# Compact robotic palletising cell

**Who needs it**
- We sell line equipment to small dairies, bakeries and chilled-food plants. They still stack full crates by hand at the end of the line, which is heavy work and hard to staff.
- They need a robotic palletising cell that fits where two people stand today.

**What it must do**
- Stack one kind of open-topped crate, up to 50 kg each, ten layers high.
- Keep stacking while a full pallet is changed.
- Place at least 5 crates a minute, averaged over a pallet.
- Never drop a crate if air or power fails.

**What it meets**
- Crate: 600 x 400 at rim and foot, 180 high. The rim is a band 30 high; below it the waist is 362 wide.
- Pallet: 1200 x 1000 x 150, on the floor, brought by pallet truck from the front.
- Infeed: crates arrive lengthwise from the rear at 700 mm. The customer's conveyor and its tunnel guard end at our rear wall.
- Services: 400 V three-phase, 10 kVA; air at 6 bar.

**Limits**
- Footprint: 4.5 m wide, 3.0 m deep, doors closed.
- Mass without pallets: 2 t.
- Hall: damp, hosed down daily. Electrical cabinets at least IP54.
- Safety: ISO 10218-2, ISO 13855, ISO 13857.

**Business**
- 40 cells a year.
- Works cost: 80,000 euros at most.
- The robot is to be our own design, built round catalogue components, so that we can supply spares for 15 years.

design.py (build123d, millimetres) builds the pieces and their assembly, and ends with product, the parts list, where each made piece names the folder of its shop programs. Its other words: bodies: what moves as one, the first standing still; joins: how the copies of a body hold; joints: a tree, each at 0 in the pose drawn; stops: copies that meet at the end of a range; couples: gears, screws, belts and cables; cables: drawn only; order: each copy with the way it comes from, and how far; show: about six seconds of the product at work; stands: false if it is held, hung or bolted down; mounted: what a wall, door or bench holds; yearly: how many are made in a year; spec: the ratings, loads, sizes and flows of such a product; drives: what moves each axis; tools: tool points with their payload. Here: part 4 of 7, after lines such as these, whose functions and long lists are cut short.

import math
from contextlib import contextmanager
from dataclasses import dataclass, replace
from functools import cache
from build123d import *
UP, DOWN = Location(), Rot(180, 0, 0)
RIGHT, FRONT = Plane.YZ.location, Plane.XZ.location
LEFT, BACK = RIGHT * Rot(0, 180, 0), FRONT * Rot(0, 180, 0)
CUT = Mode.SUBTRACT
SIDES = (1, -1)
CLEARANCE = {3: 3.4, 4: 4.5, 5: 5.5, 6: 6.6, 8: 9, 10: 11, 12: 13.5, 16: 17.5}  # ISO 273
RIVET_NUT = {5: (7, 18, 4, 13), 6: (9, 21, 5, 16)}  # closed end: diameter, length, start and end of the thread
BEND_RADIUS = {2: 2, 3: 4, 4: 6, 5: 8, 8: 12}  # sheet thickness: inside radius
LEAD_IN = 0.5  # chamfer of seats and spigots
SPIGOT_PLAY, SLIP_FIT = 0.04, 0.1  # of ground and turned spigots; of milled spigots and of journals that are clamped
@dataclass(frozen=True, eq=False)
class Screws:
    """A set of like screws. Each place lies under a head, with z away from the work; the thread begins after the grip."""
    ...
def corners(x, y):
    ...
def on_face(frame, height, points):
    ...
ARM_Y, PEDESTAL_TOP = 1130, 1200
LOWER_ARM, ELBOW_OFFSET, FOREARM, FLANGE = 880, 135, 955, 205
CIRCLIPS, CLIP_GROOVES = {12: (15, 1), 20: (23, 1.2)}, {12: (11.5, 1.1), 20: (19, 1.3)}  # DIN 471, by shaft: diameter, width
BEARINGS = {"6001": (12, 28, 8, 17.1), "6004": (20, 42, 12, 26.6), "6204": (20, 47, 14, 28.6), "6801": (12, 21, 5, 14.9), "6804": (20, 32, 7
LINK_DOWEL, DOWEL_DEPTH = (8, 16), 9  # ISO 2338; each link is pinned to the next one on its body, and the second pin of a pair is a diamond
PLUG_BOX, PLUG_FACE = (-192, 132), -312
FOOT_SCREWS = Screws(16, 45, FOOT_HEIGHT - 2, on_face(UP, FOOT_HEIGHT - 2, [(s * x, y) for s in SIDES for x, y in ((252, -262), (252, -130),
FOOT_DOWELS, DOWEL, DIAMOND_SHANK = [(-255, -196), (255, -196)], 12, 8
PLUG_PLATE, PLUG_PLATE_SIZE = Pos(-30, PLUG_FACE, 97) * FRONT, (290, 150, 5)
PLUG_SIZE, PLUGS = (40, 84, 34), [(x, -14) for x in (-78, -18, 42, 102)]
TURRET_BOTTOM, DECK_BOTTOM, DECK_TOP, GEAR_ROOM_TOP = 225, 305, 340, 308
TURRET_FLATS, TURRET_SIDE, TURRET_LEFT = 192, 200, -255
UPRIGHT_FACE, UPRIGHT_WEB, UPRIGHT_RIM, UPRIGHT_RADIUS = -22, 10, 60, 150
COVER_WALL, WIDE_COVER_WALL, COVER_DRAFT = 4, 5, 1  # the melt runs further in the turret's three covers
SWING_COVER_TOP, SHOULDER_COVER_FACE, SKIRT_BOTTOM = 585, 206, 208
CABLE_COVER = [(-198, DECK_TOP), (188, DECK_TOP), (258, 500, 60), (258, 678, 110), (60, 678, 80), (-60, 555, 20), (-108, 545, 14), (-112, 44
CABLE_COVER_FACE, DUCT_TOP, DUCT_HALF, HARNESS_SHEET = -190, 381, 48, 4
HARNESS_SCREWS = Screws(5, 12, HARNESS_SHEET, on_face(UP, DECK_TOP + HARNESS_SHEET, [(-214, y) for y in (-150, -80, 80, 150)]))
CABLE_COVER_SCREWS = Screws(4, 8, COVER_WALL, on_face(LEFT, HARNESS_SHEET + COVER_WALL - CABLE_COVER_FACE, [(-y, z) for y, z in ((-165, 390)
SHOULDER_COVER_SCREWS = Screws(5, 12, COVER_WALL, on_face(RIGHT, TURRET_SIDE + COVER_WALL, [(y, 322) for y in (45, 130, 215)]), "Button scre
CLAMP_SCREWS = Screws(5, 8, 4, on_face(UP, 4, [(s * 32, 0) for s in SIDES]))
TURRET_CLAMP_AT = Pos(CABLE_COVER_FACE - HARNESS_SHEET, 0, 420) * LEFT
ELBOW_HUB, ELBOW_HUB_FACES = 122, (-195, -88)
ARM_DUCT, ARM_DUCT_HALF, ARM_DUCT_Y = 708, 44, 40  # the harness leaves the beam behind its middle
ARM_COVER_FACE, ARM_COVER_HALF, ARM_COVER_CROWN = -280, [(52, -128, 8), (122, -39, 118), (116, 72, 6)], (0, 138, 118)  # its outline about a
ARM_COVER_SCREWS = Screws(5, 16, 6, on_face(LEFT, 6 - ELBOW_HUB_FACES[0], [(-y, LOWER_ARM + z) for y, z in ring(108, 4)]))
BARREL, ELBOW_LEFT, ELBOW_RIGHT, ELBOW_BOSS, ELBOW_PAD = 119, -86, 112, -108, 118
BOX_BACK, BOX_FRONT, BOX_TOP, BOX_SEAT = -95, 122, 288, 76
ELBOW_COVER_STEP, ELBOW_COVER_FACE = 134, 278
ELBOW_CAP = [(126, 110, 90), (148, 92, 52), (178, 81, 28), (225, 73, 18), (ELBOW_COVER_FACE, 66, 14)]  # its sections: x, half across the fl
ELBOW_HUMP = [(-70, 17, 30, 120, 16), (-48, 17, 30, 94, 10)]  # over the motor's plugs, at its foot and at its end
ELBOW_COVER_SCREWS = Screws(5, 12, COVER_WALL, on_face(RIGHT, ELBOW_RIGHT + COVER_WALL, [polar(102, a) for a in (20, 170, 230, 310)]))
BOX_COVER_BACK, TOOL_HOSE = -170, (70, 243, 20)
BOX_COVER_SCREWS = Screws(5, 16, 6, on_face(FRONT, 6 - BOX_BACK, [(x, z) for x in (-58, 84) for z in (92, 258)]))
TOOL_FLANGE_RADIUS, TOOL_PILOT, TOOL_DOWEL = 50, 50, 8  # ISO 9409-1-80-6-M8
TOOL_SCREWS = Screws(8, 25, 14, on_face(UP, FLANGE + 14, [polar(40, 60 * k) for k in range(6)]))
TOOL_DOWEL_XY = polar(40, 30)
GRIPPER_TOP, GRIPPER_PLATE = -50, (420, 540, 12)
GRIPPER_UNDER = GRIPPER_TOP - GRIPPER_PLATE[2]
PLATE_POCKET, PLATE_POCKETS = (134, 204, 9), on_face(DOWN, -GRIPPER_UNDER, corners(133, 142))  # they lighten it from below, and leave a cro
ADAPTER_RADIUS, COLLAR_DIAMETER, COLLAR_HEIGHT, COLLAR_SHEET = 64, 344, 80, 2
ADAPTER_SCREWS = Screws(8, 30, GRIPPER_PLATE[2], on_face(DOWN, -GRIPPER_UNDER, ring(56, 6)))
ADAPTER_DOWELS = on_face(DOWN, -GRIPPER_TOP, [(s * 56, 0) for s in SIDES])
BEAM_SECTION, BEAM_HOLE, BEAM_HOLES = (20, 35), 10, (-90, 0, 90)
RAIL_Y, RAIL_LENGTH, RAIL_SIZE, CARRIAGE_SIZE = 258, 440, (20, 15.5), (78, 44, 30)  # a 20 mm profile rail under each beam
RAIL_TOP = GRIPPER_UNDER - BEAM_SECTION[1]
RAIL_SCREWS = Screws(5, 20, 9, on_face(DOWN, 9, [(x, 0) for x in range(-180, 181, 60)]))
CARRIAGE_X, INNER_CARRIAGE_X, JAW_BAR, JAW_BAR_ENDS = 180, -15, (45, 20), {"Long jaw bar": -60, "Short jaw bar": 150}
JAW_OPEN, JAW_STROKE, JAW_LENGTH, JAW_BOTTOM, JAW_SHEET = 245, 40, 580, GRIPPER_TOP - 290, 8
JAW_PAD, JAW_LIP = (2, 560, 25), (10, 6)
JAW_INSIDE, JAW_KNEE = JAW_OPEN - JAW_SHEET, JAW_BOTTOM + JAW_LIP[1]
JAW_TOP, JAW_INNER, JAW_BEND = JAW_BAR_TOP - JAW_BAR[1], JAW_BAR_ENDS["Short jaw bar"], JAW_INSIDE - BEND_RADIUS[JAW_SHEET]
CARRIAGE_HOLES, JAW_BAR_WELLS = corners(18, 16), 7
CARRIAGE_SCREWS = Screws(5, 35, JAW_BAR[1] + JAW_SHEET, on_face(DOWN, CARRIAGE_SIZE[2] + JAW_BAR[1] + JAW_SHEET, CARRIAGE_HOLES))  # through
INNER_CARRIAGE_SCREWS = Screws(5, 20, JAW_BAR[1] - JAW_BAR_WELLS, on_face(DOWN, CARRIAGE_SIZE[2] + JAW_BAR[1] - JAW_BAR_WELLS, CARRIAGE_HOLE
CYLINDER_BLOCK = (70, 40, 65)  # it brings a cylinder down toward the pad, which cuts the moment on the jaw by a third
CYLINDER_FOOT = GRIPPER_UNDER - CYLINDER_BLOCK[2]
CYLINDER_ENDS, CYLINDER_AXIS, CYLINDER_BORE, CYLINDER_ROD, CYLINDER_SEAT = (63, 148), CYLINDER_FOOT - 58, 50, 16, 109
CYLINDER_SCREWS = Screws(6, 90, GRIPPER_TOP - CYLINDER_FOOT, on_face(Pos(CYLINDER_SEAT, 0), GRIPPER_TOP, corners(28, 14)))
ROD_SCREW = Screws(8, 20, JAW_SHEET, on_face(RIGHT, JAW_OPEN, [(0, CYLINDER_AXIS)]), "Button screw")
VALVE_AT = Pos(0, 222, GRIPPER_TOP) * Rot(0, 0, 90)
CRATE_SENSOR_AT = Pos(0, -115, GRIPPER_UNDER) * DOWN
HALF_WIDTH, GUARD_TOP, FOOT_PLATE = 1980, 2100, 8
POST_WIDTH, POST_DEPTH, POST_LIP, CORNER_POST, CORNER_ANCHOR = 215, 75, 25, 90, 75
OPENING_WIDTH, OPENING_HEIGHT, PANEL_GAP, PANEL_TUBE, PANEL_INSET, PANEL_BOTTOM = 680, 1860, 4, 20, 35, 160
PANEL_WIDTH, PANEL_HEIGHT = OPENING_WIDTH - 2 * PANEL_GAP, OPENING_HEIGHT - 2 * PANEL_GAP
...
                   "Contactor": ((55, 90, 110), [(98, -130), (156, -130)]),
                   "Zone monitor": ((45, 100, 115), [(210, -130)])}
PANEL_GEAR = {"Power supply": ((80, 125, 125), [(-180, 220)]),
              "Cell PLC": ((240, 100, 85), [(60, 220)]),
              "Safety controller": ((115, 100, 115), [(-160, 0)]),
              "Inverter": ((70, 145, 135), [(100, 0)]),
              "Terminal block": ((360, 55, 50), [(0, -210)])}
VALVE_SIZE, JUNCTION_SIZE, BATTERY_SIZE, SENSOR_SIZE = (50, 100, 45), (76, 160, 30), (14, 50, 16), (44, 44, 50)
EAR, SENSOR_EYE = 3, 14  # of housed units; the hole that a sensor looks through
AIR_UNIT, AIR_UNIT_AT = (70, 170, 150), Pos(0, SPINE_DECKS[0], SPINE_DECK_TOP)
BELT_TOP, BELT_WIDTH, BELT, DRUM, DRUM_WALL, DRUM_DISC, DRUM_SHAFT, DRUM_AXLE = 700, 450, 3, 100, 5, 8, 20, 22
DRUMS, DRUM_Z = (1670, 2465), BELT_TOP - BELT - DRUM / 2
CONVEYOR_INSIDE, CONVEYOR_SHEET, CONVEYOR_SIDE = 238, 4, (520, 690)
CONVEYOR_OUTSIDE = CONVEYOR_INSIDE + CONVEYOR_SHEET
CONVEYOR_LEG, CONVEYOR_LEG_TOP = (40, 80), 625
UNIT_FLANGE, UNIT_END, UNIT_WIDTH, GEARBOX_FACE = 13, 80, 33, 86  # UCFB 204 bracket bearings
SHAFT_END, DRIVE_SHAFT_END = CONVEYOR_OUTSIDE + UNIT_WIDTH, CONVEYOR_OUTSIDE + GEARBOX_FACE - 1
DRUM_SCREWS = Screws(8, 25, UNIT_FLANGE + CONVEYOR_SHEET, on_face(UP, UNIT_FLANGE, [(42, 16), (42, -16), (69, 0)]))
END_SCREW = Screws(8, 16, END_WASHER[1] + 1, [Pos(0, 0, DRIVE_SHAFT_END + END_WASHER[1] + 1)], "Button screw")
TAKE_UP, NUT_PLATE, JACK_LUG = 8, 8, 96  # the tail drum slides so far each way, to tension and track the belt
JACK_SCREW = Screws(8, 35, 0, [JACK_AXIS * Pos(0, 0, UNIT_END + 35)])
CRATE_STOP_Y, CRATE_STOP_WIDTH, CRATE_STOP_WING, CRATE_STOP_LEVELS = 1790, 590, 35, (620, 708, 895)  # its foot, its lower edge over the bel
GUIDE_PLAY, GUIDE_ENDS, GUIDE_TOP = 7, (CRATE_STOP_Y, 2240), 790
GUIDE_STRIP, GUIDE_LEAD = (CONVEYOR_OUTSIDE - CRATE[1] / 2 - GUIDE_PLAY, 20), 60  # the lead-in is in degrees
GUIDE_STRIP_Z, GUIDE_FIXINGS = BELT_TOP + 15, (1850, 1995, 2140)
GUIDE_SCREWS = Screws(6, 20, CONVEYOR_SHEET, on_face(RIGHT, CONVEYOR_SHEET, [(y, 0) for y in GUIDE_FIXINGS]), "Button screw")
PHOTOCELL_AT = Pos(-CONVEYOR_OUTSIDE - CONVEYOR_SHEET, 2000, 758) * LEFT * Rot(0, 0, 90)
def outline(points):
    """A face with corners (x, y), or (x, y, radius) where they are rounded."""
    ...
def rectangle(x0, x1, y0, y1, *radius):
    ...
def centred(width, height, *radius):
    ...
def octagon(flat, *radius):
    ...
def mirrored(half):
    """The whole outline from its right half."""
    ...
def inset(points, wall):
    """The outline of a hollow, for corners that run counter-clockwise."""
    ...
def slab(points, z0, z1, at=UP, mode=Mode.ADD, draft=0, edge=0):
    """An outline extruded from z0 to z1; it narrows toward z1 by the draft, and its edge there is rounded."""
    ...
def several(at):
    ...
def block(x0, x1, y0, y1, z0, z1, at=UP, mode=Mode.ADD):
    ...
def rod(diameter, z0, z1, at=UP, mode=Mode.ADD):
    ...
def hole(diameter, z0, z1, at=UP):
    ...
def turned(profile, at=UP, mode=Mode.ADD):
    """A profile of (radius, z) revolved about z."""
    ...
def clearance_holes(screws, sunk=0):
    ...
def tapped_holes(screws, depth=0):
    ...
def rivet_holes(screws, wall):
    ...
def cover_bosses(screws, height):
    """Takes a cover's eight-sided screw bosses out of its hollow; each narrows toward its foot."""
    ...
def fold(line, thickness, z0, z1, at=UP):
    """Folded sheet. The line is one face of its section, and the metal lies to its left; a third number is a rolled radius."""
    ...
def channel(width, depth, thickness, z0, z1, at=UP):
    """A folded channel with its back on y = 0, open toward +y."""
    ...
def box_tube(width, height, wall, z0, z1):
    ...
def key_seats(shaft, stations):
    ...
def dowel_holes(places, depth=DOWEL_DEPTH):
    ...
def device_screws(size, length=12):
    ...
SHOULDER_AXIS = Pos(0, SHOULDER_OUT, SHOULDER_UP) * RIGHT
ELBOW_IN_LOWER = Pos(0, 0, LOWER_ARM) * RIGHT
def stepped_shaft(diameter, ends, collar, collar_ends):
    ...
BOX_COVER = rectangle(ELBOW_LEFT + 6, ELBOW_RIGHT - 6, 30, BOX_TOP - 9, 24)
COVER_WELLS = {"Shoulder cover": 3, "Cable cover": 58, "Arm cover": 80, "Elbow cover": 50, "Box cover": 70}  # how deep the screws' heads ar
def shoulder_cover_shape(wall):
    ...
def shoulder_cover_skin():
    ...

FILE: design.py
@cache
def shoulder_cover_hollow():
    with BuildPart() as part:
        shoulder_cover_shape(WIDE_COVER_WALL)
        cover_bosses(SHOULDER_COVER_SCREWS, COVER_WALL)
        rim = DECK_TOP + (TURRET_SIDE - UPRIGHT_RIM) * math.tan(math.radians(COVER_DRAFT))
        slab(rectangle(-10, 310, SKIRT_BOTTOM - 10, rim), UPRIGHT_RIM, TURRET_SIDE, RIGHT, draft=COVER_DRAFT)
        slab(rectangle(-10, 12, DECK_TOP - 10, SWING_COVER_TOP - 30), UPRIGHT_RIM, SHOULDER_COVER_FACE - 23, RIGHT, draft=COVER_DRAFT)
    return part.part


@cache
def make_shoulder_cover():
    with BuildPart() as part:
        add(shoulder_cover_skin())
        add(shoulder_cover_hollow(), mode=CUT)
        clearance_holes(SHOULDER_COVER_SCREWS, sunk=COVER_WELLS["Shoulder cover"])
    return part.part


@cache
def cable_cover_skin():
    with BuildPart() as part:
        slab(CABLE_COVER, CABLE_COVER_FACE, TURRET_LEFT, RIGHT, draft=COVER_DRAFT)
    return part.part


@cache
def cable_cover_hollow():
    with BuildPart() as part:
        left, right, *rest = inset(CABLE_COVER, WIDE_COVER_WALL)
        slab([(left[0], DECK_TOP - 5), (right[0], DECK_TOP - 5), right, *rest], CABLE_COVER_FACE, TURRET_LEFT + WIDE_COVER_WALL, RIGHT, draft=COVER_DRAFT)
        cover_bosses(CABLE_COVER_SCREWS, COVER_WELLS["Cable cover"])
    return part.part


@cache
def make_cable_cover():
    with BuildPart() as part:
        add(cable_cover_skin())
        add(cable_cover_hollow(), mode=CUT)
        clearance_holes(CABLE_COVER_SCREWS, sunk=COVER_WELLS["Cable cover"])
    return part.part


@cache
def make_harness_plate():
    """Closes the cable cover toward the lower arm."""
    with BuildPart() as part:
        (y0, _), (y1, _), *rest = inset(CABLE_COVER, WIDE_COVER_WALL + 1.5)
        knee = DECK_TOP + BEND_RADIUS[HARNESS_SHEET] + HARNESS_SHEET + 4
        slab([(y0, knee), (y1, knee), *rest], CABLE_COVER_FACE - HARNESS_SHEET, CABLE_COVER_FACE, RIGHT)
        fold([(-228, DECK_TOP), (CABLE_COVER_FACE, DECK_TOP), (CABLE_COVER_FACE, knee)], HARNESS_SHEET, -y1, -y0, FRONT)
        block(-230, CABLE_COVER_FACE, 4 - DUCT_HALF, DUCT_HALF - 4, DECK_TOP, DUCT_TOP - 4, mode=CUT)
        hole(170, CABLE_COVER_FACE - 10, CABLE_COVER_FACE, SHOULDER_AXIS)
        clearance_holes(HARNESS_SCREWS)
        tapped_holes(CABLE_COVER_SCREWS, depth=HARNESS_SHEET)
        tapped_holes(CLAMP_SCREWS.on(TURRET_CLAMP_AT), depth=HARNESS_SHEET)
    return part.part


@cache
def make_harness_duct():
    with BuildPart() as part:
        channel(2 * DUCT_HALF, DUCT_TOP - DECK_TOP, GUARD_SHEET, CABLE_COVER_FACE, UPRIGHT_FACE - 1, Pos(0, 0, DUCT_TOP) * RIGHT * Rot(0, 0, 180))
    return part.part


def arm_cover_shape(wall):
    """A flat-faced drum with four corners. Its back is closed where it overhangs the hub, and a low hood takes the harness out of the beam."""
    face, flats = ELBOW_HUB_FACES[0], mirrored(ARM_COVER_HALF)
    flats.insert(len(ARM_COVER_HALF), ARM_COVER_CROWN)
    slab(inset(flats, wall), face - wall, ARM_COVER_FACE + wall, ELBOW_IN_LOWER, draft=COVER_DRAFT, edge=5 - wall)
    side = [(face, ARM_DUCT + 4 + wall), (face, LOWER_ARM), (ARM_COVER_FACE + 12 + wall, LOWER_ARM), (ARM_COVER_FACE + 12 + wall, ARM_DUCT + 52 + wall, 10), (face - 22 + wall, ARM_DUCT + 5 + wall, 6)]
    with BuildPart() as hood:
        slab(side, -ARM_DUCT_HALF, ARM_DUCT_HALF, Pos(0, ARM_DUCT_Y) * FRONT)
        slab(centred(2 * (ARM_DUCT_HALF - 2 - wall), 2 * LOWER_ARM), face, ARM_COVER_FACE, Pos(0, ARM_DUCT_Y) * ELBOW_IN_LOWER, Mode.INTERSECT, draft=COVER_DRAFT)
    add(hood.part)


@cache
def arm_cover_skin():
    with BuildPart() as part:
        arm_cover_shape(0)
    return part.part


@cache
def arm_cover_hollow():
    with BuildPart() as part:
        arm_cover_shape(COVER_WALL)
        rod(2 * (ELBOW_HUB - 10), ELBOW_HUB_FACES[0] - COVER_WALL, ELBOW_HUB_FACES[0], ELBOW_IN_LOWER)
        cover_bosses(ARM_COVER_SCREWS, COVER_WELLS["Arm cover"])
    return part.part


@cache
def make_arm_cover():
    with BuildPart() as part:
        add(arm_cover_skin())
        add(arm_cover_hollow(), mode=CUT)
        clearance_holes(ARM_COVER_SCREWS, sunk=COVER_WELLS["Arm cover"])
    return part.part


def elbow_cover_shape(wall):
    """A round rim, from which eight flats flare in to the motor's end."""
    rim, (first, *rows) = BARREL - 2 - wall, ELBOW_CAP
    turned([(0, ELBOW_RIGHT), (rim, ELBOW_RIGHT), (rim - 0.5, ELBOW_COVER_STEP - wall, 6 - wall), (0, ELBOW_COVER_STEP - wall)], RIGHT)
    rows = [(first[0], first[1] - 0.4 * wall, first[2]), *rows[:-1], (rows[-1][0] - wall, *rows[-1][1:])]
    cap = Solid.make_loft([(RIGHT * Pos(0, 0, x) * outline(octagon(flat - 1.2 * wall, corner - wall))).outer_wire() for x, flat, corner in rows])
    add(cap.fillet(6 - wall, cap.faces().sort_by(Axis.X)[-1].edges()))
    ends = (ELBOW_RIGHT, ELBOW_COVER_FACE - 6 - wall)
    hump = Solid.make_loft([(RIGHT * Pos(0, 0, x) * outline(inset(rectangle(*sides), wall))).outer_wire() for x, sides in zip(ends, ELBOW_HUMP)], ruled=True)
    add(hump.fillet(6 - wall, hump.faces().sort_by(Axis.X)[-1].edges()))


@cache
def elbow_cover_skin():
    with BuildPart() as part:
        elbow_cover_shape(0)
    return part.part


@cache
def elbow_cover_hollow():
    with BuildPart() as part:
        elbow_cover_shape(COVER_WALL)
        cover_bosses(ELBOW_COVER_SCREWS, COVER_WELLS["Elbow cover"])
    return part.part


@cache
def make_elbow_cover():
    with BuildPart() as part:
        add(elbow_cover_skin())
        add(elbow_cover_hollow(), mode=CUT)
        clearance_holes(ELBOW_COVER_SCREWS, sunk=COVER_WELLS["Elbow cover"])
    return part.part


@cache
def box_cover_skin():
    with BuildPart() as part:
        slab(BOX_COVER, -BOX_BACK, -BOX_COVER_BACK, FRONT, draft=6, edge=12)
    return part.part


@cache
def box_cover_hollow():
    with BuildPart() as part:
        slab(inset(BOX_COVER, COVER_WALL), -BOX_BACK, -BOX_COVER_BACK - COVER_WALL, FRONT, draft=6, edge=12 - COVER_WALL)
        cover_bosses(BOX_COVER_SCREWS, COVER_WELLS["Box cover"])
        rod(2 * BARREL + 2, -100, 130, RIGHT)
        block(-100, 130, BOX_BACK - 7, BOX_BACK, 0, BOX_SEAT + 1)
    return part.part


@cache
def make_box_cover():
    with BuildPart() as part:
        add(box_cover_skin())
        add(box_cover_hollow(), mode=CUT)
        clearance_holes(BOX_COVER_SCREWS, sunk=COVER_WELLS["Box cover"])
    return part.part


# ================================================================ gripper

TOOL_IN_GRIPPER = DOWN * Pos(0, 0, -FLANGE)
ADAPTER_PILOT = (TOOL_PILOT - SPIGOT_PLAY) / 2
ADAPTER = [(15, -14), (48, -14), (48, GRIPPER_TOP), (ADAPTER_RADIUS, GRIPPER_TOP), (ADAPTER_RADIUS, -8), (ADAPTER_RADIUS - 8, 0), (ADAPTER_PILOT, 0), (ADAPTER_PILOT, 4.5), (ADAPTER_PILOT - LEAD_IN, 5), (15, 5)]
JAW_TURNS = (UP, Rot(0, 0, 180))
RAILS_AT = [Pos(0, s * RAIL_Y, RAIL_TOP) for s in SIDES]
CARRIAGES_AT, INNER_CARRIAGE_AT = [Pos(CARRIAGE_X, 0) * at for at in RAILS_AT], Pos(INNER_CARRIAGE_X, 0) * RAILS_AT[0]


@cache
def make_adapter():
    with BuildPart() as part:
        turned(ADAPTER)
        clearance_holes(TOOL_SCREWS.on(TOOL_IN_GRIPPER))
        hole(TOOL_DOWEL, FLANGE, FLANGE + 14, TOOL_IN_GRIPPER * Pos(*TOOL_DOWEL_XY))
        tapped_holes(ADAPTER_SCREWS)
        dowel_holes(ADAPTER_DOWELS)
    return part.part


@cache
def make_gripper_plate():
    with BuildPart() as part:
        width, length, thickness = GRIPPER_PLATE
        slab(centred(width, length, 10), GRIPPER_UNDER, GRIPPER_TOP)
        hole(94, GRIPPER_UNDER, GRIPPER_TOP)
        slab(centred(*PLATE_POCKET[:2], 10), -PLATE_POCKET[2], 0, PLATE_POCKETS, CUT)
        slab(centred(16, 60, 7), -thickness, 0, VALVE_AT, CUT)  # for the hoses
        clearance_holes(ADAPTER_SCREWS)
        clearance_holes(CYLINDER_SCREWS.on(*JAW_TURNS))
        tapped_holes(device_screws(VALVE_SIZE).on(VALVE_AT), depth=thickness)
        tapped_holes(device_screws(SENSOR_SIZE).on(CRATE_SENSOR_AT), depth=thickness)
        dowel_holes([place * DOWN for place in ADAPTER_DOWELS], thickness)
    return part.part


@cache
def make_gripper_beam():
    """z = 0 is the rail's seat."""
    with BuildPart() as part:
        width, height = BEAM_SECTION
        block(-RAIL_LENGTH / 2, RAIL_LENGTH / 2, -width / 2, width / 2, 0, height)
        hole(BEAM_HOLE, -width, width, on_face(FRONT, 0, [(x, height - BEAM_HOLE) for x in BEAM_HOLES]))
        tapped_holes(RAIL_SCREWS)
    return part.part


@cache
def make_cylinder_block():
    with BuildPart() as part:
        slab(centred(*CYLINDER_BLOCK[:2]), CYLINDER_FOOT, GRIPPER_UNDER, Pos(CYLINDER_SEAT, 0))
        clearance_holes(CYLINDER_SCREWS)
    return part.part


@cache
def make_collar():
    with BuildPart() as part:
        rod(COLLAR_DIAMETER, 0, COLLAR_HEIGHT)
        hole(COLLAR_DIAMETER - 2 * COLLAR_SHEET, 0, COLLAR_HEIGHT)
    return part.part


@cache
def make_jaw():
    with BuildPart() as part:
        fold([(JAW_OPEN, JAW_BOTTOM), (JAW_OPEN, JAW_TOP), (JAW_INNER, JAW_TOP)], JAW_SHEET, -JAW_LENGTH / 2, JAW_LENGTH / 2, FRONT)
        slab(rectangle(JAW_INNER - 20, CYLINDER_ENDS[1] + JAW_STROKE + 3, 32 - RAIL_Y, RAIL_Y - 32, 10), JAW_TOP - JAW_SHEET, JAW_TOP, mode=CUT)  # between its two ears, the flange clears the cylinder
        clearance_holes(CARRIAGE_SCREWS.on(*CARRIAGES_AT))
        clearance_holes(ROD_SCREW)
    return part.part


def jaw_bar(end):
    """z = 0 is the rail's seat; it reaches out to the jaw's bend."""
    width, thickness = JAW_BAR
    block(end, JAW_BEND, -width / 2, width / 2, -CARRIAGE_SIZE[2] - thickness, -CARRIAGE_SIZE[2])
    clearance_holes(CARRIAGE_SCREWS.on(Pos(CARRIAGE_X, 0)))


@cache
def make_long_jaw_bar():
    with BuildPart() as part:
        jaw_bar(JAW_BAR_ENDS["Long jaw bar"])
        clearance_holes(INNER_CARRIAGE_SCREWS.on(Pos(INNER_CARRIAGE_X, 0)), sunk=JAW_BAR_WELLS)
    return part.part


@cache
def make_short_jaw_bar():
    with BuildPart() as part:
        jaw_bar(JAW_BAR_ENDS["Short jaw bar"])
    return part.part


@cache
def make_jaw_lip():
    """Welded from below, so that its top stays square to the wall."""
    with BuildPart() as part:
        block(JAW_INSIDE - JAW_LIP[0], JAW_INSIDE, -JAW_LENGTH / 2, JAW_LENGTH / 2, JAW_BOTTOM, JAW_KNEE)
    return part.part


@cache
def make_jaw_pad():
    with BuildPart() as part:
        thickness, length, height = JAW_PAD
        block(JAW_INSIDE - thickness, JAW_INSIDE, -length / 2, length / 2, JAW_KNEE + 2, JAW_KNEE + 2 + height)
    return part.part


# ================================================================ guards. Posts and uprights have their backs on y = 0; rails run along z and stand on edge in y

NUT_HOLE = RIVET_NUT[6][0]  # walls of 2 to 4 mm are too thin for a thread, and take rivet nuts

def cross_holes(half_width, points, walls=SIDES):
    """For rivet nuts in the upright walls of a tube, at (height, place along it); a piece that serves both sides of the cell has them in both."""
    for s in walls:
        hole(NUT_HOLE, 0, s * half_width, on_face(RIGHT, 0, points))


def panel_holes(half_width, foot, walls=SIDES):
    cross_holes(half_width, [(PANEL_INSET, PANEL_MIDDLE + z - foot) for z in PANEL_FIXINGS], walls)
    for s in walls:
        hole(SPARE_HOLE, 0, s * half_width, on_face(RIGHT, 0, [(y, z - foot) for y, z in FLANGE_HOLES]))


def front_post(side):
    half = POST_WIDTH / 2
    fold([(POST_LIP - half, POST_DEPTH), (-half, POST_DEPTH), (-half, 0), (half, 0), (half, POST_DEPTH), (half - POST_LIP, POST_DEPTH)], GUARD_SHEET, FOOT_PLATE, GUARD_TOP)
    hole(SPARE_HOLE, -GUARD_SHEET, 0, on_face(FRONT, 0, POST_PAIRS + [(-side * y, z) for y, z in POST_TRIPLETS]))
    hole(SPARE_HOLE, 0, -side * half, on_face(RIGHT, 0, [POST_FRONT_HOLE]))
    slab(centred(*POST_SLOT[:2], 3), -GUARD_SHEET, 0, FRONT * Pos(0, POST_SLOT[2]), CUT)
    panel_holes(half, 0, [side])


RESET_PLACES = {1: on_face(BACK, POST_DEPTH, [(POST_WIDTH / 2 - RESET_TAB_HOLE, z) for z in RESET_BUTTONS]), -1: on_face(RIGHT, POST_WIDTH / 2, [(POST_DEPTH / 2, z) for z in RESET_BUTTONS])}


@cache
def make_front_post():
    with BuildPart() as part:
        front_post(1)
        (low, high), edge = RESET_BUTTONS, POST_WIDTH / 2 - POST_LIP
        slab([(edge, low - 35), (edge, high + 35), (POST_WIDTH / 2 - RESET_TAB, high + 20, 8), (POST_WIDTH / 2 - RESET_TAB, low - 20, 8)], POST_DEPTH - GUARD_SHEET, POST_DEPTH, BACK)
        hole(BUTTON_HOLE, -GUARD_SHEET, 0, RESET_PLACES[1])
    return part.part


@cache
def make_reset_post():
    with BuildPart() as part:
        front_post(-1)
        hole(BUTTON_HOLE, -GUARD_SHEET, 0, RESET_PLACES[-1])
    return part.part


@cache
def make_post_foot():
    with BuildPart() as part:
        slab(centred(POST_WIDTH + 20, 170, 20), 0, FOOT_PLATE)
        hole(14, 0, FOOT_PLATE, on_face(UP, 0, corners(85, 68)))  # M12 anchors; washer and socket clear the post's lips and their welds
    return part.part


@cache
def make_corner_post():
    """Its outer faces look to +x and +y."""
    with BuildPart() as part:
        half = CORNER_POST / 2
        box_tube(CORNER_POST, CORNER_POST, GUARD_SHEET, FOOT_PLATE, GUARD_TOP)
        for face, s in ((FRONT, 1), (LEFT, -1)):
            hole(NUT_HOLE, half - GUARD_SHEET, half, on_face(face, 0, [(s * (half - PANEL_INSET), PANEL_MIDDLE + z) for z in PANEL_FIXINGS]))
        for face in (BACK, RIGHT):
            hole(NUT_HOLE, half - GUARD_SHEET, half, on_face(face, 0, [(0, z + dz) for z in FISH_HEIGHTS for dz in CLEAT_ROWS]))
    return part.part


@cache
def make_corner_foot():
    """Its anchor lies inside the corner, clear of both rails"""
    with BuildPart() as part:
        slab(rectangle(-CORNER_ANCHOR - 25, CORNER_POST / 2, -CORNER_ANCHOR - 25, CORNER_POST / 2, 4), 0, FOOT_PLATE)
        hole(14, 0, FOOT_PLATE, Pos(-CORNER_ANCHOR, -CORNER_ANCHOR))  # M12 anchor
    return part.part


STOP_BOX_ON_UPRIGHT = Pos(0, GUARD_SHEET, OPENING_HEIGHT / 2) * BACK


@cache
def make_upright():
    with BuildPart() as part:
        channel(UPRIGHT_WIDTH, RAIL_DEPTH - 5, GUARD_SHEET, 0, OPENING_HEIGHT)
        panel_holes(UPRIGHT_WIDTH / 2, PANEL_BOTTOM)
        hole(SPARE_HOLE, -GUARD_SHEET, 0, on_face(FRONT, 0, [(x, z - PANEL_BOTTOM) for x, z in UPRIGHT_PAIRS]))
        hole(CLINCH_NUT[0], -EAR - GUARD_SHEET, -EAR, device_screws(STOP_BOX).on(STOP_BOX_ON_UPRIGHT).places)
    return part.part


BRACE_ROW = BRACE_Z - PANEL_TOP - TOP_RAIL / 2


@cache
def make_side_top_rail():
    with BuildPart() as part:
        box_tube(RAIL_DEPTH, TOP_RAIL, GUARD_SHEET, POST_WIDTH, POST_WIDTH + SIDE_RAIL)
        cross_holes(RAIL_DEPTH / 2, [(BRACE_ROW, REAR_RAIL_FACE - BRACE_SPAN - d) for d in BRACE_HOLES])
    return part.part


STOP_BACK = PALLET_STOP_Y + WAIST_WIDTH
CLEAT_LEVELS = [CLEAT_Z + z - FISH_HEIGHTS[0] for z in CLEAT_ROWS]


@cache
def make_side_bottom_rail():
    with BuildPart() as part:
        box_tube(RAIL_DEPTH, BOTTOM_RAIL, GUARD_SHEET, POST_WIDTH, POST_WIDTH + SIDE_RAIL)
        cross_holes(RAIL_DEPTH / 2, [*((z, STOP_BACK + CLEAT_HOLE) for z in CLEAT_LEVELS), *((0, y) for y in SPARE_HOLES["side bottom"])])
    return part.part


@cache
def make_rear_top_rail():
    with BuildPart() as part:
        box_tube(RAIL_DEPTH, TOP_RAIL, GUARD_SHEET, -REAR_END, REAR_END)
        cross_holes(RAIL_DEPTH / 2, [(BRACE_ROW, 0), *((BRACE_ROW, s * (SIDE_RAIL_FACE - BRACE_SPAN - d)) for s in SIDES for d in BRACE_HOLES)], [-1])
        cross_holes(RAIL_DEPTH / 2, [(z, s * (REAR_END - CORNER_POST / 2)) for s in SIDES for z in CLEAT_ROWS], [1])
        cross_holes(RAIL_DEPTH / 2, [(z, s * x) for s in SIDES for x in SPARE_HOLES["rear top"] for z in CLEAT_ROWS])
    return part.part


@cache
def make_rear_bottom_rail():
    with BuildPart() as part:
        box_tube(RAIL_DEPTH, BOTTOM_RAIL, GUARD_SHEET, OPENING_WIDTH / 2, REAR_END)
        cross_holes(RAIL_DEPTH / 2, [*((z, SPINE_HALF + CLEAT_HOLE) for z in CLEAT_LEVELS), *((z, x) for x in (*SPARE_HOLES["rear bottom"], REAR_END - CORNER_POST / 2) for z in CLEAT_ROWS)])
    return part.part


BRACE_SCREWS = Screws(6, 16, 4, [Pos(4, BRACE_SPAN + d) * RIGHT for d in BRACE_HOLES] + [Pos(BRACE_SPAN + d, 4) * BACK for d in BRACE_HOLES], "Button screw")


@cache
def make_brace():
    """Across a corner at the origin."""
    with BuildPart() as part:
        end = BRACE_SPAN + BRACE_TAB
        fold([(0, end), (0, BRACE_SPAN), (BRACE_SPAN, 0), (end, 0)], BRACKET_SHEET, -BRACE_HEIGHT / 2, BRACE_HEIGHT / 2)
        length = BRACE_SPAN / math.sqrt(2) - 70
        fold([(0, -10), (0, BRACE_HEIGHT / 2 + 10), (-42, BRACE_HEIGHT / 2 + 10)], BRACKET_SHEET, -length, length, Pos(BRACE_SPAN / 2, BRACE_SPAN / 2) * Rot(0, 0, 45) * Pos(4, 0) * FRONT)
        clearance_holes(BRACE_SCREWS)
    return part.part


TARGET = [(0, 0), (TARGET_DIAMETER / 2, 0), (TARGET_DIAMETER / 2, TARGET_THICKNESS - 1), (TARGET_DIAMETER / 2 - 1, TARGET_THICKNESS), (14, TARGET_THICKNESS), (14, 4), (0, 4)]


@cache
def make_target_disc():
    with BuildPart() as part:
        turned(TARGET)
        hole(CLEARANCE[6], 0, TARGET_THICKNESS)
    return part.part


@cache
def make_cleat():
    with BuildPart() as part:
        leg, height, thickness = CLEAT
        fold([(0, leg), (0, 0), (leg, 0)], thickness, -height / 2, height / 2)
        clearance_holes(CLEAT_SCREWS)
    return part.part


@cache
def make_fish_plate():
    with BuildPart() as part:
        slab(centred(CORNER_POST + 30, 50, 5), 0, FISH_SCREWS.grip)
        clearance_holes(FISH_SCREWS)
    return part.part


def stile(z0):
    box_tube(PANEL_TUBE, PANEL_TUBE, PANEL_WALL, z0, PANEL_HEIGHT / 2)
    places = on_face(RIGHT, 0, [(0, z) for z in PANEL_FIXINGS if z > z0])
    hole(PANEL_HOLE, 0, PANEL_TUBE / 2, places)
    hole(PANEL_ACCESS, -PANEL_TUBE / 2, 0, places)  # the head passes through, and bears on the far wall


@cache
def make_panel_stile():
    with BuildPart() as part:
        stile(-PANEL_HEIGHT / 2)
    return part.part


@cache
def make_hatch_stile():
    with BuildPart() as part:
        stile(PANEL_HEIGHT / 2 - HATCH_HEIGHT)
    return part.part


@cache
def make_panel_rail():
    with BuildPart() as part:
        box_tube(PANEL_TUBE, PANEL_TUBE, PANEL_WALL, PANEL_TUBE - PANEL_WIDTH / 2, PANEL_WIDTH / 2 - PANEL_TUBE)
    return part.part


@cache
def make_pallet_stop():
    with BuildPart() as part:
        box_tube(WAIST_WIDTH, BOTTOM_RAIL, TUBE_WALL, SPINE_HALF, SIDE_RAIL_FACE)
        cross_holes(WAIST_WIDTH / 2, [(z, x) for z in CLEAT_LEVELS for x in (SPINE_HALF + CLEAT_HOLE, SIDE_RAIL_FACE - CLEAT_HOLE)])
        eye = Pos(0, 0, PALLET_SENSOR_X) * RIGHT
        hole(SENSOR_EYE, -WAIST_WIDTH / 2, WAIST_WIDTH / 2, eye)
        hole(RIVET_NUT[5][0], -WAIST_WIDTH, WAIST_WIDTH, device_screws(SENSOR_SIZE).on(eye).places)
    return part.part


# ================================================================ spine, pedestal and column


@cache
def make_spine_rail():
    with BuildPart() as part:
        box_tube(SPINE_WIDTH, SPINE_HEIGHT, SPINE_WALL, SPINE_FRONT, REAR_RAIL_FACE)
        cross_holes(SPINE_WIDTH / 2, [(CLEAT_Z + z - FOOT_PLATE - SPINE_HEIGHT / 2, y) for z in CLEAT_ROWS for y in (STOP_BACK + CLEAT_HOLE, REAR_RAIL_FACE - CLEAT_HOLE)])
    return part.part


@cache
def make_cross_member():
    with BuildPart() as part:
        box_tube(SPINE_WIDTH, SPINE_WIDTH, TUBE_WALL, -SPINE_INSIDE, SPINE_INSIDE)
        hole(NUT_HOLE, 0, SPINE_WIDTH, [Pos(0, 0, x) * BACK for x, _ in CONTROLLER_FIXINGS[::2]])
    return part.part


@cache
def make_spine_cap():
    with BuildPart() as part:
        slab(centred(SPINE_WIDTH, SPINE_HEIGHT - 2, 5), -BRACKET_SHEET, 0)
        rivet_holes(device_screws(SENSOR_SIZE), BRACKET_SHEET)
    return part.part


@cache
def make_spine_foot():
    with BuildPart() as part:
        slab(rectangle(-20, 20, -100, 40, 12), 0, FOOT_PLATE)
        slab(centred(14, 20, 7), 0, FOOT_PLATE, Pos(0, -76), CUT)  # M12 anchor
    return part.part


@cache
def make_anchor_plate():
    """Under a trestle's foot: it holds the pedestal down in an emergency stop"""
    with BuildPart() as part:
        slab(rectangle(-100, 100, -110, 30, 12), 0, FOOT_PLATE)
        hole(18, 0, FOOT_PLATE, on_face(UP, 0, [(-70, -70), (70, -70)]))  # M16 anchors
    return part.part


@cache
def make_spine_deck():
    with BuildPart() as part:
        block(-SPINE_INSIDE, SPINE_INSIDE, -SPINE_DECK_HALF, SPINE_DECK_HALF, -BRACKET_SHEET, 0)
        slab(centred(60, 200, 15), -BRACKET_SHEET, 0, Pos(GLAND_HOLES[-1], -SPINE_DECK_HALF), CUT)  # for the supply's gland and cable
        rivet_holes(device_screws(AIR_UNIT), BRACKET_SHEET)
    return part.part


@cache
def make_waist_rail():
    with BuildPart() as part:
        box_tube(WAIST_WIDTH, WAIST[1] - WAIST[0], TUBE_WALL, SECOND_UPRIGHT + SPINE_WIDTH, REAR_RAIL_FACE - END_POST)
        cross_holes(WAIST_WIDTH / 2, [(LOW_GUARD[1] + (PANEL_WIDTH - PANEL_TUBE - sum(WAIST)) / 2, LOW_GUARD[0] + y) for y in PANEL_FIXINGS])
    return part.part


@cache
def make_end_post():
    with BuildPart() as part:
        box_tube(END_POST, END_POST, TUBE_WALL, SPINE_TOP, WAIST[1])
    return part.part


@cache
def make_guard_lug():
    with BuildPart() as part:
        level = LOW_GUARD[1] - (PANEL_WIDTH - PANEL_TUBE) / 2
        block(-20, 20, SPINE_TOP - 30, level + 14, 0, BRACKET_SHEET)
        hole(NUT_HOLE, 0, BRACKET_SHEET, Pos(0, level))
    return part.part


@cache
def make_pallet_guide():
    with BuildPart() as part:
        fold(PALLET_GUIDE, GUARD_SHEET, -SPINE_HEIGHT / 2, SPINE_HEIGHT / 2)
    return part.part


@cache
def make_guide_stay():
    with BuildPart() as part:
        block(SPINE_HALF, PALLET_GUIDE[-1][0] - GUARD_SHEET, 16, SPINE_HEIGHT - 8, -BRACKET_SHEET / 2, BRACKET_SHEET / 2)
    return part.part


@cache
def make_trestle():
    """x across, y up, z toward the rear."""
    with BuildPart() as part:
        (foot, head), lean = TRESTLE_HALF, math.radians(TRESTLE_LEAN)
        bend = (BEND_RADIUS[TRESTLE_SHEET] + TRESTLE_SHEET) / math.cos(lean)
        edge = Plane((foot, 0, 0), x_dir=(-math.cos(lean), -math.sin(lean), 0), z_dir=(-math.sin(lean), math.cos(lean), 0))
        fold([(0, TRESTLE_FLANGE), (0, 0), (40, 0)], TRESTLE_SHEET, 5, TRESTLE_HEIGHT - 2, edge.location)
        block(0, TRESTLE_SHEET, BEND_RADIUS[TRESTLE_SHEET] + TRESTLE_SHEET + 2, TRESTLE_FLANGE, TRESTLE_SHEET * math.tan(lean), 5, edge.location)  # the flange stands on the shoe too
        mirror(about=Plane.YZ)
        arch = TRESTLE_ARCH - TRESTLE_FOOT
        knee = foot - TRESTLE_LEG - (arch - 70) * math.tan(lean)
        slab(mirrored([(knee - 70, arch, 40), (knee, arch - 70, 40), (foot - TRESTLE_LEG, 0), (foot - bend, 0), (head - bend, TRESTLE_HEIGHT)]), 0, TRESTLE_SHEET)
    return part.part


@cache
def make_trestle_shoe():
    with BuildPart() as part:
        slab(centred(*TRESTLE_SHOE[:2], 6), 0, TRESTLE_SHOE[2])
    return part.part


@cache
def make_skirt():
    with BuildPart() as part:
        length, height, thickness = SKIRT_SIZE
        slab(mirrored([(length / 2 - 175, 32 - height, 30), (length / 2 - 130, -height, 30), (length / 2, -height), (length / 2, 0)]), -thickness, 0)
    return part.part


PLUG_DROPS = [(PLUG_PLATE.position.X + x, PLUG_FACE - 18) for x, _ in PLUGS]


@cache
def make_mounting_plate():
    with BuildPart() as part:
        slab(rectangle(-PLATE_HALF, PLATE_HALF, PLATE_ENDS[0] - ARM_Y, PLATE_ENDS[1] - ARM_Y, 10), -PLATE_THICKNESS, 0)
        tapped_holes(FOOT_SCREWS, depth=PLATE_THICKNESS)
        for diameter, spot in zip((DOWEL, DIAMOND_SHANK), FOOT_DOWELS):
            hole(diameter, -PLATE_THICKNESS, 0, Pos(*spot))
        hole(20, -PLATE_THICKNESS, 0, on_face(UP, 0, PLUG_DROPS))  # for the arm's cables
    return part.part


@cache
def make_front_upright():
    with BuildPart() as part:
        box_tube(SPINE_WIDTH, SPINE_WIDTH, TUBE_WALL, SPINE_TOP, COLUMN_TOP)
        cross_holes(SPINE_WIDTH / 2, [(0, COLUMN_HOLE)], [-1])
    return part.part


@cache
def make_second_upright():
    with BuildPart() as part:
        box_tube(SPINE_WIDTH, SPINE_WIDTH, TUBE_WALL, SPINE_TOP, SECOND_TOP)
    return part.part


@cache
def make_column_tie():
    with BuildPart() as part:
        box_tube(WAIST_WIDTH, TIE_HEIGHT, TUBE_WALL, SPINE_FRONT + SPINE_WIDTH, SECOND_UPRIGHT)
        cross_holes(WAIST_WIDTH / 2, [(REFLECTOR_FIXINGS[1] - SECOND_TOP + TIE_HEIGHT / 2, ENTRANCE_Y)])
    return part.part


@cache
def make_side_plate():
    with BuildPart() as part:
        block(SPINE_FRONT + SPINE_WIDTH - 12, SECOND_UPRIGHT + 12, SPINE_TOP + 4, SIDE_PLATE_TOP, -CABINET_SHEET / 2, CABINET_SHEET / 2)
        hole(EARTH_STUD, -CABINET_SHEET, CABINET_SHEET, Pos(*FRAME_STUD))
        hole(NUT_HOLE, -CABINET_SHEET, CABINET_SHEET, Pos(ENTRANCE_Y, REFLECTOR_FIXINGS[0]))
        block(SECOND_UPRIGHT, SECOND_UPRIGHT + 12, -6, BRACKET_SHEET + 6, -CABINET_SHEET, CABINET_SHEET, Pos(0, CURTAIN_Z + CURTAIN_CLAMPS[0]), CUT)  # room for the curtain's bracket
        for at in (TRANSFORMER_AT, CONTROLLER_AT):  # a driver reaches the hinges' screws through these, behind the reflector
            for place in HINGE_SCREWS.on(*(at * hinge for hinge in hinge_places(CONTROLLER))).places:
                hole(14, -CABINET_SHEET, CABINET_SHEET, Pos(place.position.Y, place.position.Z))
    return part.part


@cache
def make_bearer():
    with BuildPart() as part:
        box_tube(*BEARER, TUBE_WALL, -SPINE_HALF, SPINE_HALF)
        hole(NUT_HOLE, 0, BEARER[1], [Pos(0, 0, x) * BACK for x, _ in PANEL_CABINET_FIXINGS[::2]])
    return part.part


@cache
def make_header():
    with BuildPart() as part:
        x, y = HEADER_CORNER
        fold([(-x, y + 56), (-x, y), (0, y - HEADER_BOW, HEADER_RADIUS), (x, y), (x, y + 56)], GUARD_SHEET, COLUMN_TOP - HEADER_HEIGHT, COLUMN_TOP)
    return part.part


@cache
def make_beacon_shelf():
    with BuildPart() as part:
        x, y = HEADER_CORNER
        centre = y - HEADER_BOW + (HEADER_RADIUS + 3) * math.hypot(1, HEADER_BOW / x) - BEACON_AT.position.Y
        slab(rectangle(-45, 45, -80, 40, 8), -GUARD_SHEET, 0)
        rod(2 * HEADER_RADIUS, -3, 0, Pos(0, centre), Mode.INTERSECT)
        hole(12, -3, 0)
        clearance_holes(BEACON_SCREWS)
    return part.part


def swivel_bracket(behind):
    """Its end on -y is welded to the frame."""
    _, before, width = SWIVEL_BRACKET
    slab([(-width / 2, -behind), (width / 2, -behind), (width / 2, before, 5), (-width / 2, before, 5)], 0, BRACKET_SHEET)
    hole(CLEARANCE[6], 0, BRACKET_SHEET)


@cache
def make_curtain_bracket():
    with BuildPart() as part:
        swivel_bracket(SWIVEL_BRACKET[0])
    return part.part


@cache
def make_receiver_bracket():
    with BuildPart() as part:
        swivel_bracket(REAR - GUARD_SHEET - RECEIVER_Y - CURTAIN[0] / 2 - SWIVEL)
    return part.part


# ================================================================ cabinets: the origin is the middle of the front's lower edge


DOOR = Pos(0, CABINET_SHEET - DOOR_OUT) * FRONT  # a door's frame, on its inner face


def hinge_places(size):
    width, _, height = size
    return [Pos(width / 2 + HINGE_PIN[0], -DOOR_OUT - HINGE_PIN[1], z) for z in (HINGE_INSET, height - HINGE_INSET)]


def latch_places(name, size):
    """In the door's frame."""
    return on_face(UP, CABINET_SHEET, [(LATCH_INSET - size[0] / 2, z) for z in LATCH_LEVELS[name]])


def shell(size, first=0, last=7):
    """The walls, from the right lip round the back to the left one; a deep cabinet has a seam in its back, at the fourth station."""
    width, depth, height = size
    half = [(width / 2, depth), (width / 2, 0), (width / 2 - CABINET_LIP, 0)]
    line = [*half[::-1], (width / 2 - 40, depth), *((-x, y) for x, y in half)]
    fold(line[first:last] if last - first < len(line) else line[:3] + line[4:], CABINET_SHEET, CABINET_PLATE, height - CABINET_PLATE)
    hole(CLINCH_NUT[0], -HINGE_SCREWS.grip - CABINET_SHEET, -HINGE_SCREWS.grip, HINGE_SCREWS.on(*hinge_places(size)).places)


@cache
def make_controller_side():
    with BuildPart() as part:
        shell(CONTROLLER, last=4)
    return part.part


@cache
def make_controller_shell():
    with BuildPart() as part:
        shell(CONTROLLER, first=3)
        depth = CONTROLLER[1]
        hole(GLAND_HOLE, depth - CABINET_SHEET, depth, on_face(BACK, 0, [(x, GLAND_Z) for x in GLAND_HOLES]))
        hole(2 * FAN_RADIUS, -CABINET_SHEET, 0, HOODS_AT)
        rivet_holes(device_screws(HOOD).on(*HOODS_AT), CABINET_SHEET)
        clearance_holes(FAN_SCREWS.on(FAN_AT))
        clearance_holes(ISOLATOR_SCREWS.on(ISOLATOR_AT))
    return part.part


@cache
def make_panel_shell():
    with BuildPart() as part:
        shell(PANEL_CABINET)
        hole(GLAND_HOLE, PANEL_CABINET[1] - CABINET_SHEET, PANEL_CABINET[1], on_face(BACK, 0, [(x, GLAND_Z) for x in GLAND_HOLES]))
        rivet_holes(device_screws(BRAKING_RESISTOR).on(BRAKING_RESISTOR_ON_PANEL), CABINET_SHEET)
    return part.part


def sill(size):
    """Between the lips, along floor and roof: the gasket's seat."""
    block(CABINET_LIP - size[0] / 2, size[0] / 2 - CABINET_LIP, 0, CABINET_LIP - CABINET_PLATE, -CABINET_SHEET, 0)


@cache
def make_controller_sill():
    with BuildPart() as part:
        sill(CONTROLLER)
    return part.part


@cache
def make_panel_sill():
    with BuildPart() as part:
        sill(PANEL_CABINET)
    return part.part


def lid(size, riser=None):
    slab(rectangle(-size[0] / 2, size[0] / 2, 0, size[1], 4), 0, CABINET_PLATE)
    if riser is not None:
        hole(RISER_HOLE[2], 0, CABINET_PLATE, Pos(RISER_HOLE[0], RISER_HOLE[1] - riser))


@cache
def make_controller_floor():
    with BuildPart() as part:
        lid(CONTROLLER, CONTROLLER_FRONT)
        hole(CLEARANCE[6], 0, CABINET_PLATE, on_face(UP, 0, CONTROLLER_FIXINGS))
        hole(EARTH_STUD, 0, CABINET_PLATE, Pos(*FLOOR_STUD))
    return part.part


@cache
def make_cabinet_foot():
    with BuildPart() as part:
        (width, height), back = CABINET_FOOT, CROSS_MEMBERS[0] - SPINE_WIDTH / 2 - CONTROLLER_FRONT
        fold([(back, -height), (back, 0), (0, 0)], CABINET_PLATE, -width / 2, width / 2, RIGHT)
    return part.part


@cache
def make_controller_roof():
    with BuildPart() as part:
        lid(CONTROLLER, CONTROLLER_FRONT)
        hole(NUT_HOLE, 0, CABINET_PLATE, on_face(UP, 0, CONTROLLER_FIXINGS))
    return part.part


@cache
def make_panel_floor():
    with BuildPart() as part:
        lid(PANEL_CABINET, PANEL_CABINET_FRONT)
        hole(CLEARANCE[6], 0, CABINET_PLATE, on_face(UP, 0, PANEL_CABINET_FIXINGS))
        hole(EARTH_STUD, 0, CABINET_PLATE, Pos(*FLOOR_STUD))
    return part.part


@cache
def make_panel_roof():
    with BuildPart() as part:
        lid(PANEL_CABINET)
        hole(BEACON_LEAD[2], 0, CABINET_PLATE, Pos(*BEACON_LEAD[:2]))
    return part.part


def chassis(size, gear):
    """z = 0 is its face; its flanges reach back to the cabinet's wall."""
    width, height = size[0] - 90, size[2] - 130
    channel(width, CHASSIS_DEPTH, CABINET_SHEET, -height / 2, height / 2, FRONT.inverse())
    for unit, spots in gear.values():
        rivet_holes(device_screws(unit).on(*on_face(UP, 0, spots)), CABINET_SHEET)


@cache
def make_controller_chassis():
    with BuildPart() as part:
        chassis(CONTROLLER, CONTROLLER_GEAR)
    return part.part


@cache
def make_panel_chassis():
    with BuildPart() as part:
        chassis(PANEL_CABINET, PANEL_GEAR)
    return part.part


def door(name, size):
    """x across, y up, z out of the cabinet."""
    width, _, height = size
    channel(width, DOOR_RETURN, CABINET_SHEET, 2, height - 2, Pos(0, 0, CABINET_SHEET) * FRONT.inverse())
    hole(BUTTON_HOLE, -CABINET_SHEET, 0, latch_places(name, size))
    hole(EARTH_STUD, 0, CABINET_SHEET, Pos(*DOOR_STUD))


@cache
def make_transformer_door():
    with BuildPart() as part:
        door("transformer", CONTROLLER)
    return part.part


@cache
def make_controller_door():
    with BuildPart() as part:
        door("controller", CONTROLLER)
        hole(BUTTON_HOLE, 0, CABINET_SHEET, on_face(UP, 0, [*CONTROLLER_CONTROLS, ISOLATOR_XZ]))
    return part.part


SCREEN_ON_DOOR = Pos(0, SCREEN_Z, CABINET_SHEET)


@cache
def make_panel_door():
    with BuildPart() as part:
        door("panel", PANEL_CABINET)
        hole(BUTTON_HOLE, 0, CABINET_SHEET, on_face(UP, 0, DOOR_BUTTONS.values()))
        slab(centred(SCREEN[0] - 31, SCREEN[1] - 31, 3), -CABINET_SHEET, 0, SCREEN_ON_DOOR, CUT)
        clearance_holes(SCREEN_SCREWS.on(SCREEN_ON_DOOR))
    return part.part


# ================================================================ conveyor

DRUM_UNITS = [Pos(DRUMS[0], DRUM_Z), Pos(DRUMS[1], DRUM_Z) * Rot(0, 0, 180)]  # on a side's outer face

@cache
def make_conveyor_side():
    with BuildPart() as part:
        low, high = CONVEYOR_SIDE
        slab([(DRUMS[0] - 62, low, 70), (DRUMS[1] + 62, low, 70), (DRUMS[1] + 62, high, 15), (DRUMS[0] - 62, high, 15)], -CONVEYOR_SHEET, 0)
        slab(rectangle(-100, 12 + TAKE_UP, -12, 12, 12), -CONVEYOR_SHEET, 0, DRUM_UNITS, CUT)  # the drums slide in from the ends
        clearance_holes(DRUM_SCREWS.on(DRUM_UNITS[0]))
        slab(centred(2 * TAKE_UP + CLEARANCE[8], CLEARANCE[8], CLEARANCE[8] / 2), -DRUM_SCREWS.grip, 0, DRUM_SCREWS.on(DRUM_UNITS[1]).places, CUT)
    return part.part


@cache
def make_nut_plate():
    with BuildPart() as part:
        slab(rectangle(30, UNIT_END, -27, 27, 6), -CONVEYOR_SHEET - NUT_PLATE, -CONVEYOR_SHEET)
        tapped_holes(DRUM_SCREWS, depth=NUT_PLATE)
    return part.part


@cache
def make_jack_lug():
    with BuildPart() as part:
        slab([(-15, -9), (15, -9), (15, 13, 6), (-15, 13, 6)], 0, NUT_PLATE)
        hole(JACK_SCREW.size, 0, NUT_PLATE)
    return part.part


@cache
def make_conveyor_bed():
    with BuildPart() as part:
        channel(2 * CONVEYOR_INSIDE, 50, GUARD_SHEET, DRUMS[0] + 90, DRUMS[1] - 90)
    return part.part


@cache
def make_conveyor_leg():
    with BuildPart() as part:
        box_tube(*CONVEYOR_LEG, LEG_WALL, CROSS_TOP, CONVEYOR_LEG_TOP)
    return part.part


@cache
def make_crate_stop():
    """A wall across the belt, with its face on y = 0; it straddles the conveyor's sides, and the side guides brace it."""
    with BuildPart() as part:
        foot, edge, top = CRATE_STOP_LEVELS
        channel(CRATE_STOP_WIDTH, CRATE_STOP_WING, BRACKET_SHEET, foot, top)
        block(-CONVEYOR_OUTSIDE, CONVEYOR_OUTSIDE, 0, BRACKET_SHEET, foot, edge, mode=CUT)
    return part.part


def guide_strip_at(side):
    return Pos(side * CONVEYOR_OUTSIDE, 0, GUIDE_STRIP_Z) * Rot(0, 90 - 90 * side, 0)


@cache
def make_side_guide():
    with BuildPart() as part:
        slab(rectangle(*GUIDE_ENDS, 650, GUIDE_TOP, 20), 0, CONVEYOR_SHEET, RIGHT * Pos(0, 0, -CONVEYOR_OUTSIDE - CONVEYOR_SHEET))
        hole(SENSOR_EYE, -CONVEYOR_SHEET, 0, PHOTOCELL_AT)
        rivet_holes(device_screws(SENSOR_SIZE).on(PHOTOCELL_AT), CONVEYOR_SHEET)
        clearance_holes(GUIDE_SCREWS.on(guide_strip_at(-1)))
    return part.part


@cache
def make_guide_strip():
    """It guides a crate by its foot, with 7 to each side; the open lips then clear the rim by 20."""
    with BuildPart() as part:
        width, height = GUIDE_STRIP
        slab([(-width, GUIDE_ENDS[0]), (0, GUIDE_ENDS[0]), (0, GUIDE_ENDS[1]), (-width, GUIDE_ENDS[1] - width * math.tan(math.radians(GUIDE_LEAD)))], -height / 2, height / 2)
        tapped_holes(GUIDE_SCREWS)
    return part.part


@cache
def make_drum_tube():
    with BuildPart() as part:
        rod(DRUM, -BELT_WIDTH / 2, BELT_WIDTH / 2)
        hole(DRUM - 2 * DRUM_WALL, -BELT_WIDTH / 2, BELT_WIDTH / 2)
    return part.part


@cache
def make_drum_disc():
    with BuildPart() as part:
        rod(DRUM - 2 * DRUM_WALL - 0.3, -DRUM_DISC / 2, DRUM_DISC / 2)
        hole(DRUM_AXLE + 0.3, -DRUM_DISC / 2, DRUM_DISC / 2)
    return part.part


DRIVE_KEY = DRIVE_SHAFT_END - 40
DRIVE_SHAFT, TAIL_SHAFT = (stepped_shaft(DRUM_SHAFT - SLIP_FIT, (-SHAFT_END, end), DRUM_AXLE, (-CONVEYOR_OUTSIDE - 1, CONVEYOR_OUTSIDE + 1)) for end in (DRIVE_SHAFT_END, SHAFT_END))


@cache
def make_drive_shaft():
    with BuildPart() as part:
        turned(DRIVE_SHAFT)
        key_seats(DRUM_SHAFT, [DRIVE_KEY])
        tapped_holes(END_SCREW)
    return part.part


@cache
def make_tail_shaft():
    with BuildPart() as part:
        turned(TAIL_SHAFT)
    return part.part


# ================================================================ assembly: every copy's place, body and joins, in the order in which it goes together

PLACES, BODIES, JOINS, ORDER, EARTH_LUGS = {}, {"frame": []}, [], [], {}
BENCHES = [ORDER]


def point(frame, x=0, y=0, z=0):
    return [round(v, 3) for v in (frame * Pos(x, y, z)).position]


def heading(frame, length=1):
    return [round(v * length, 6) for v in Plane(frame).z_dir]


def copy(piece, place, body="frame"):
    PLACES.setdefault(piece, []).append(place)
    name = f"{piece}-{len(PLACES[piece])}"
    BODIES.setdefault(body, []).append(name)
    return name


def step(names, way=None, travel=0, **more):
    """It comes from the z of the frame way."""
    BENCHES[-1].append({"put": names, **({"from": heading(way), "travel": travel} if way else {}), **more})


def put(piece, place, way=None, travel=0, body="frame", **joins):
    name = copy(piece, place, body)
    step([name], way, travel)
    JOINS.extend([name, other, kind] for kind, others in joins.items() for other in several(others))
    return name


@contextmanager
def group(name, way, travel, **more):
    """What is built aside and then put in as one."""
    BENCHES.append([])
    yield
    steps = BENCHES.pop()
    ORDER.append({"group": name, "steps": steps})
    step([f"@{name}"], way, travel, **more)


def by_way(places):
    ways = {}
    for place in places:
        ways.setdefault(tuple(heading(place)), []).append(place)
    return ways.values()


def fasten(screws, frame=UP, body="frame", travel=0, **more):
    for places in by_way(screws.on(frame).places):
        step([copy(f"{screws.kind} M{screws.size}x{screws.length}", place, body) for place in places], places[0], travel or screws.length + 2, **more)


def set_nuts(screws, frame, *hosts):
    """Rivet nuts for the screws; the hosts share them evenly, in their order."""
    seats, names = [place * Pos(0, 0, -screws.grip) for place in screws.on(frame).places], []
    for places in by_way(seats):
        step([copy(f"Rivet nut M{screws.size}", place) for place in places], places[0], RIVET_NUT[screws.size][1] + 2)
        names += BENCHES[-1][-1]["put"]
    JOINS.extend([name, hosts[k * len(hosts) // len(names)], "crimp"] for k, name in enumerate(names))


def mount(piece, size, place, body="frame", length=12, parts=(), travel=30, nuts_in=None, way_in=()):
    if nuts_in:
        set_nuts(device_screws(size, length), place, nuts_in)
    step([copy(piece, place, body), *(copy(other, place * at, body) for other, at in parts)], place, travel)
    if way_in:
        take_path((place, travel), *way_in)
    fasten(device_screws(size, length), place, body, travel)


def fit_button(piece, place, sheet, body="frame"):
    put(piece, place, place, 65, body)
    put("Button nut", place * Pos(0, 0, -sheet) * DOWN, place * DOWN, 34, body)


def fit_earth(name, place, sheet, host, ways=(0,), way_in=(), body="frame"):
    """A stud of its own, on bare metal; z runs from the sheet's far face toward the nut."""
    put("Earth stud", place, place * DOWN, 18, body, press=host)
    EARTH_LUGS[name] = [place * Pos(0, 0, sheet + k) * turn(way) for k, way in enumerate(ways)]
    for lug in EARTH_LUGS[name]:
        put("Earth lug", lug, body=body)
        take_path((place, 18), *way_in)
    put("Nut M6", place * Pos(0, 0, sheet + len(ways)), body=body)
    take_path((place, 18), *way_in)


def fit_circlip(axis, clip, body, shaft=12):
    face, way = clip
    step([copy("Circlip" if shaft == 12 else "Large circlip", axis * Pos(0, 0, face if way > 0 else face - CIRCLIPS[shaft][1]), body)], in_place="opened")


def fit_snap_ring(number, place, body):
    """z runs away from the bearing."""
    step([copy(f"Snap ring {BEARINGS[number][1]}", place, body)], in_place="opened")


def fit_dowels(places, frame, body, host):
    """Each is pressed half way into the host, whose face it stands on."""
    first = several(places)[0]
    for place in several(places):
        x, y, _ = (place.inverse() * first).position
        at = frame * place * Pos(0, 0, -LINK_DOWEL[1] / 2) * turn(math.degrees(math.atan2(y, x)) if place is not first else 0)
        put("Dowel 8x16" if place is first else "Diamond pin 8x16", at, frame * place, 12, body, press=host)
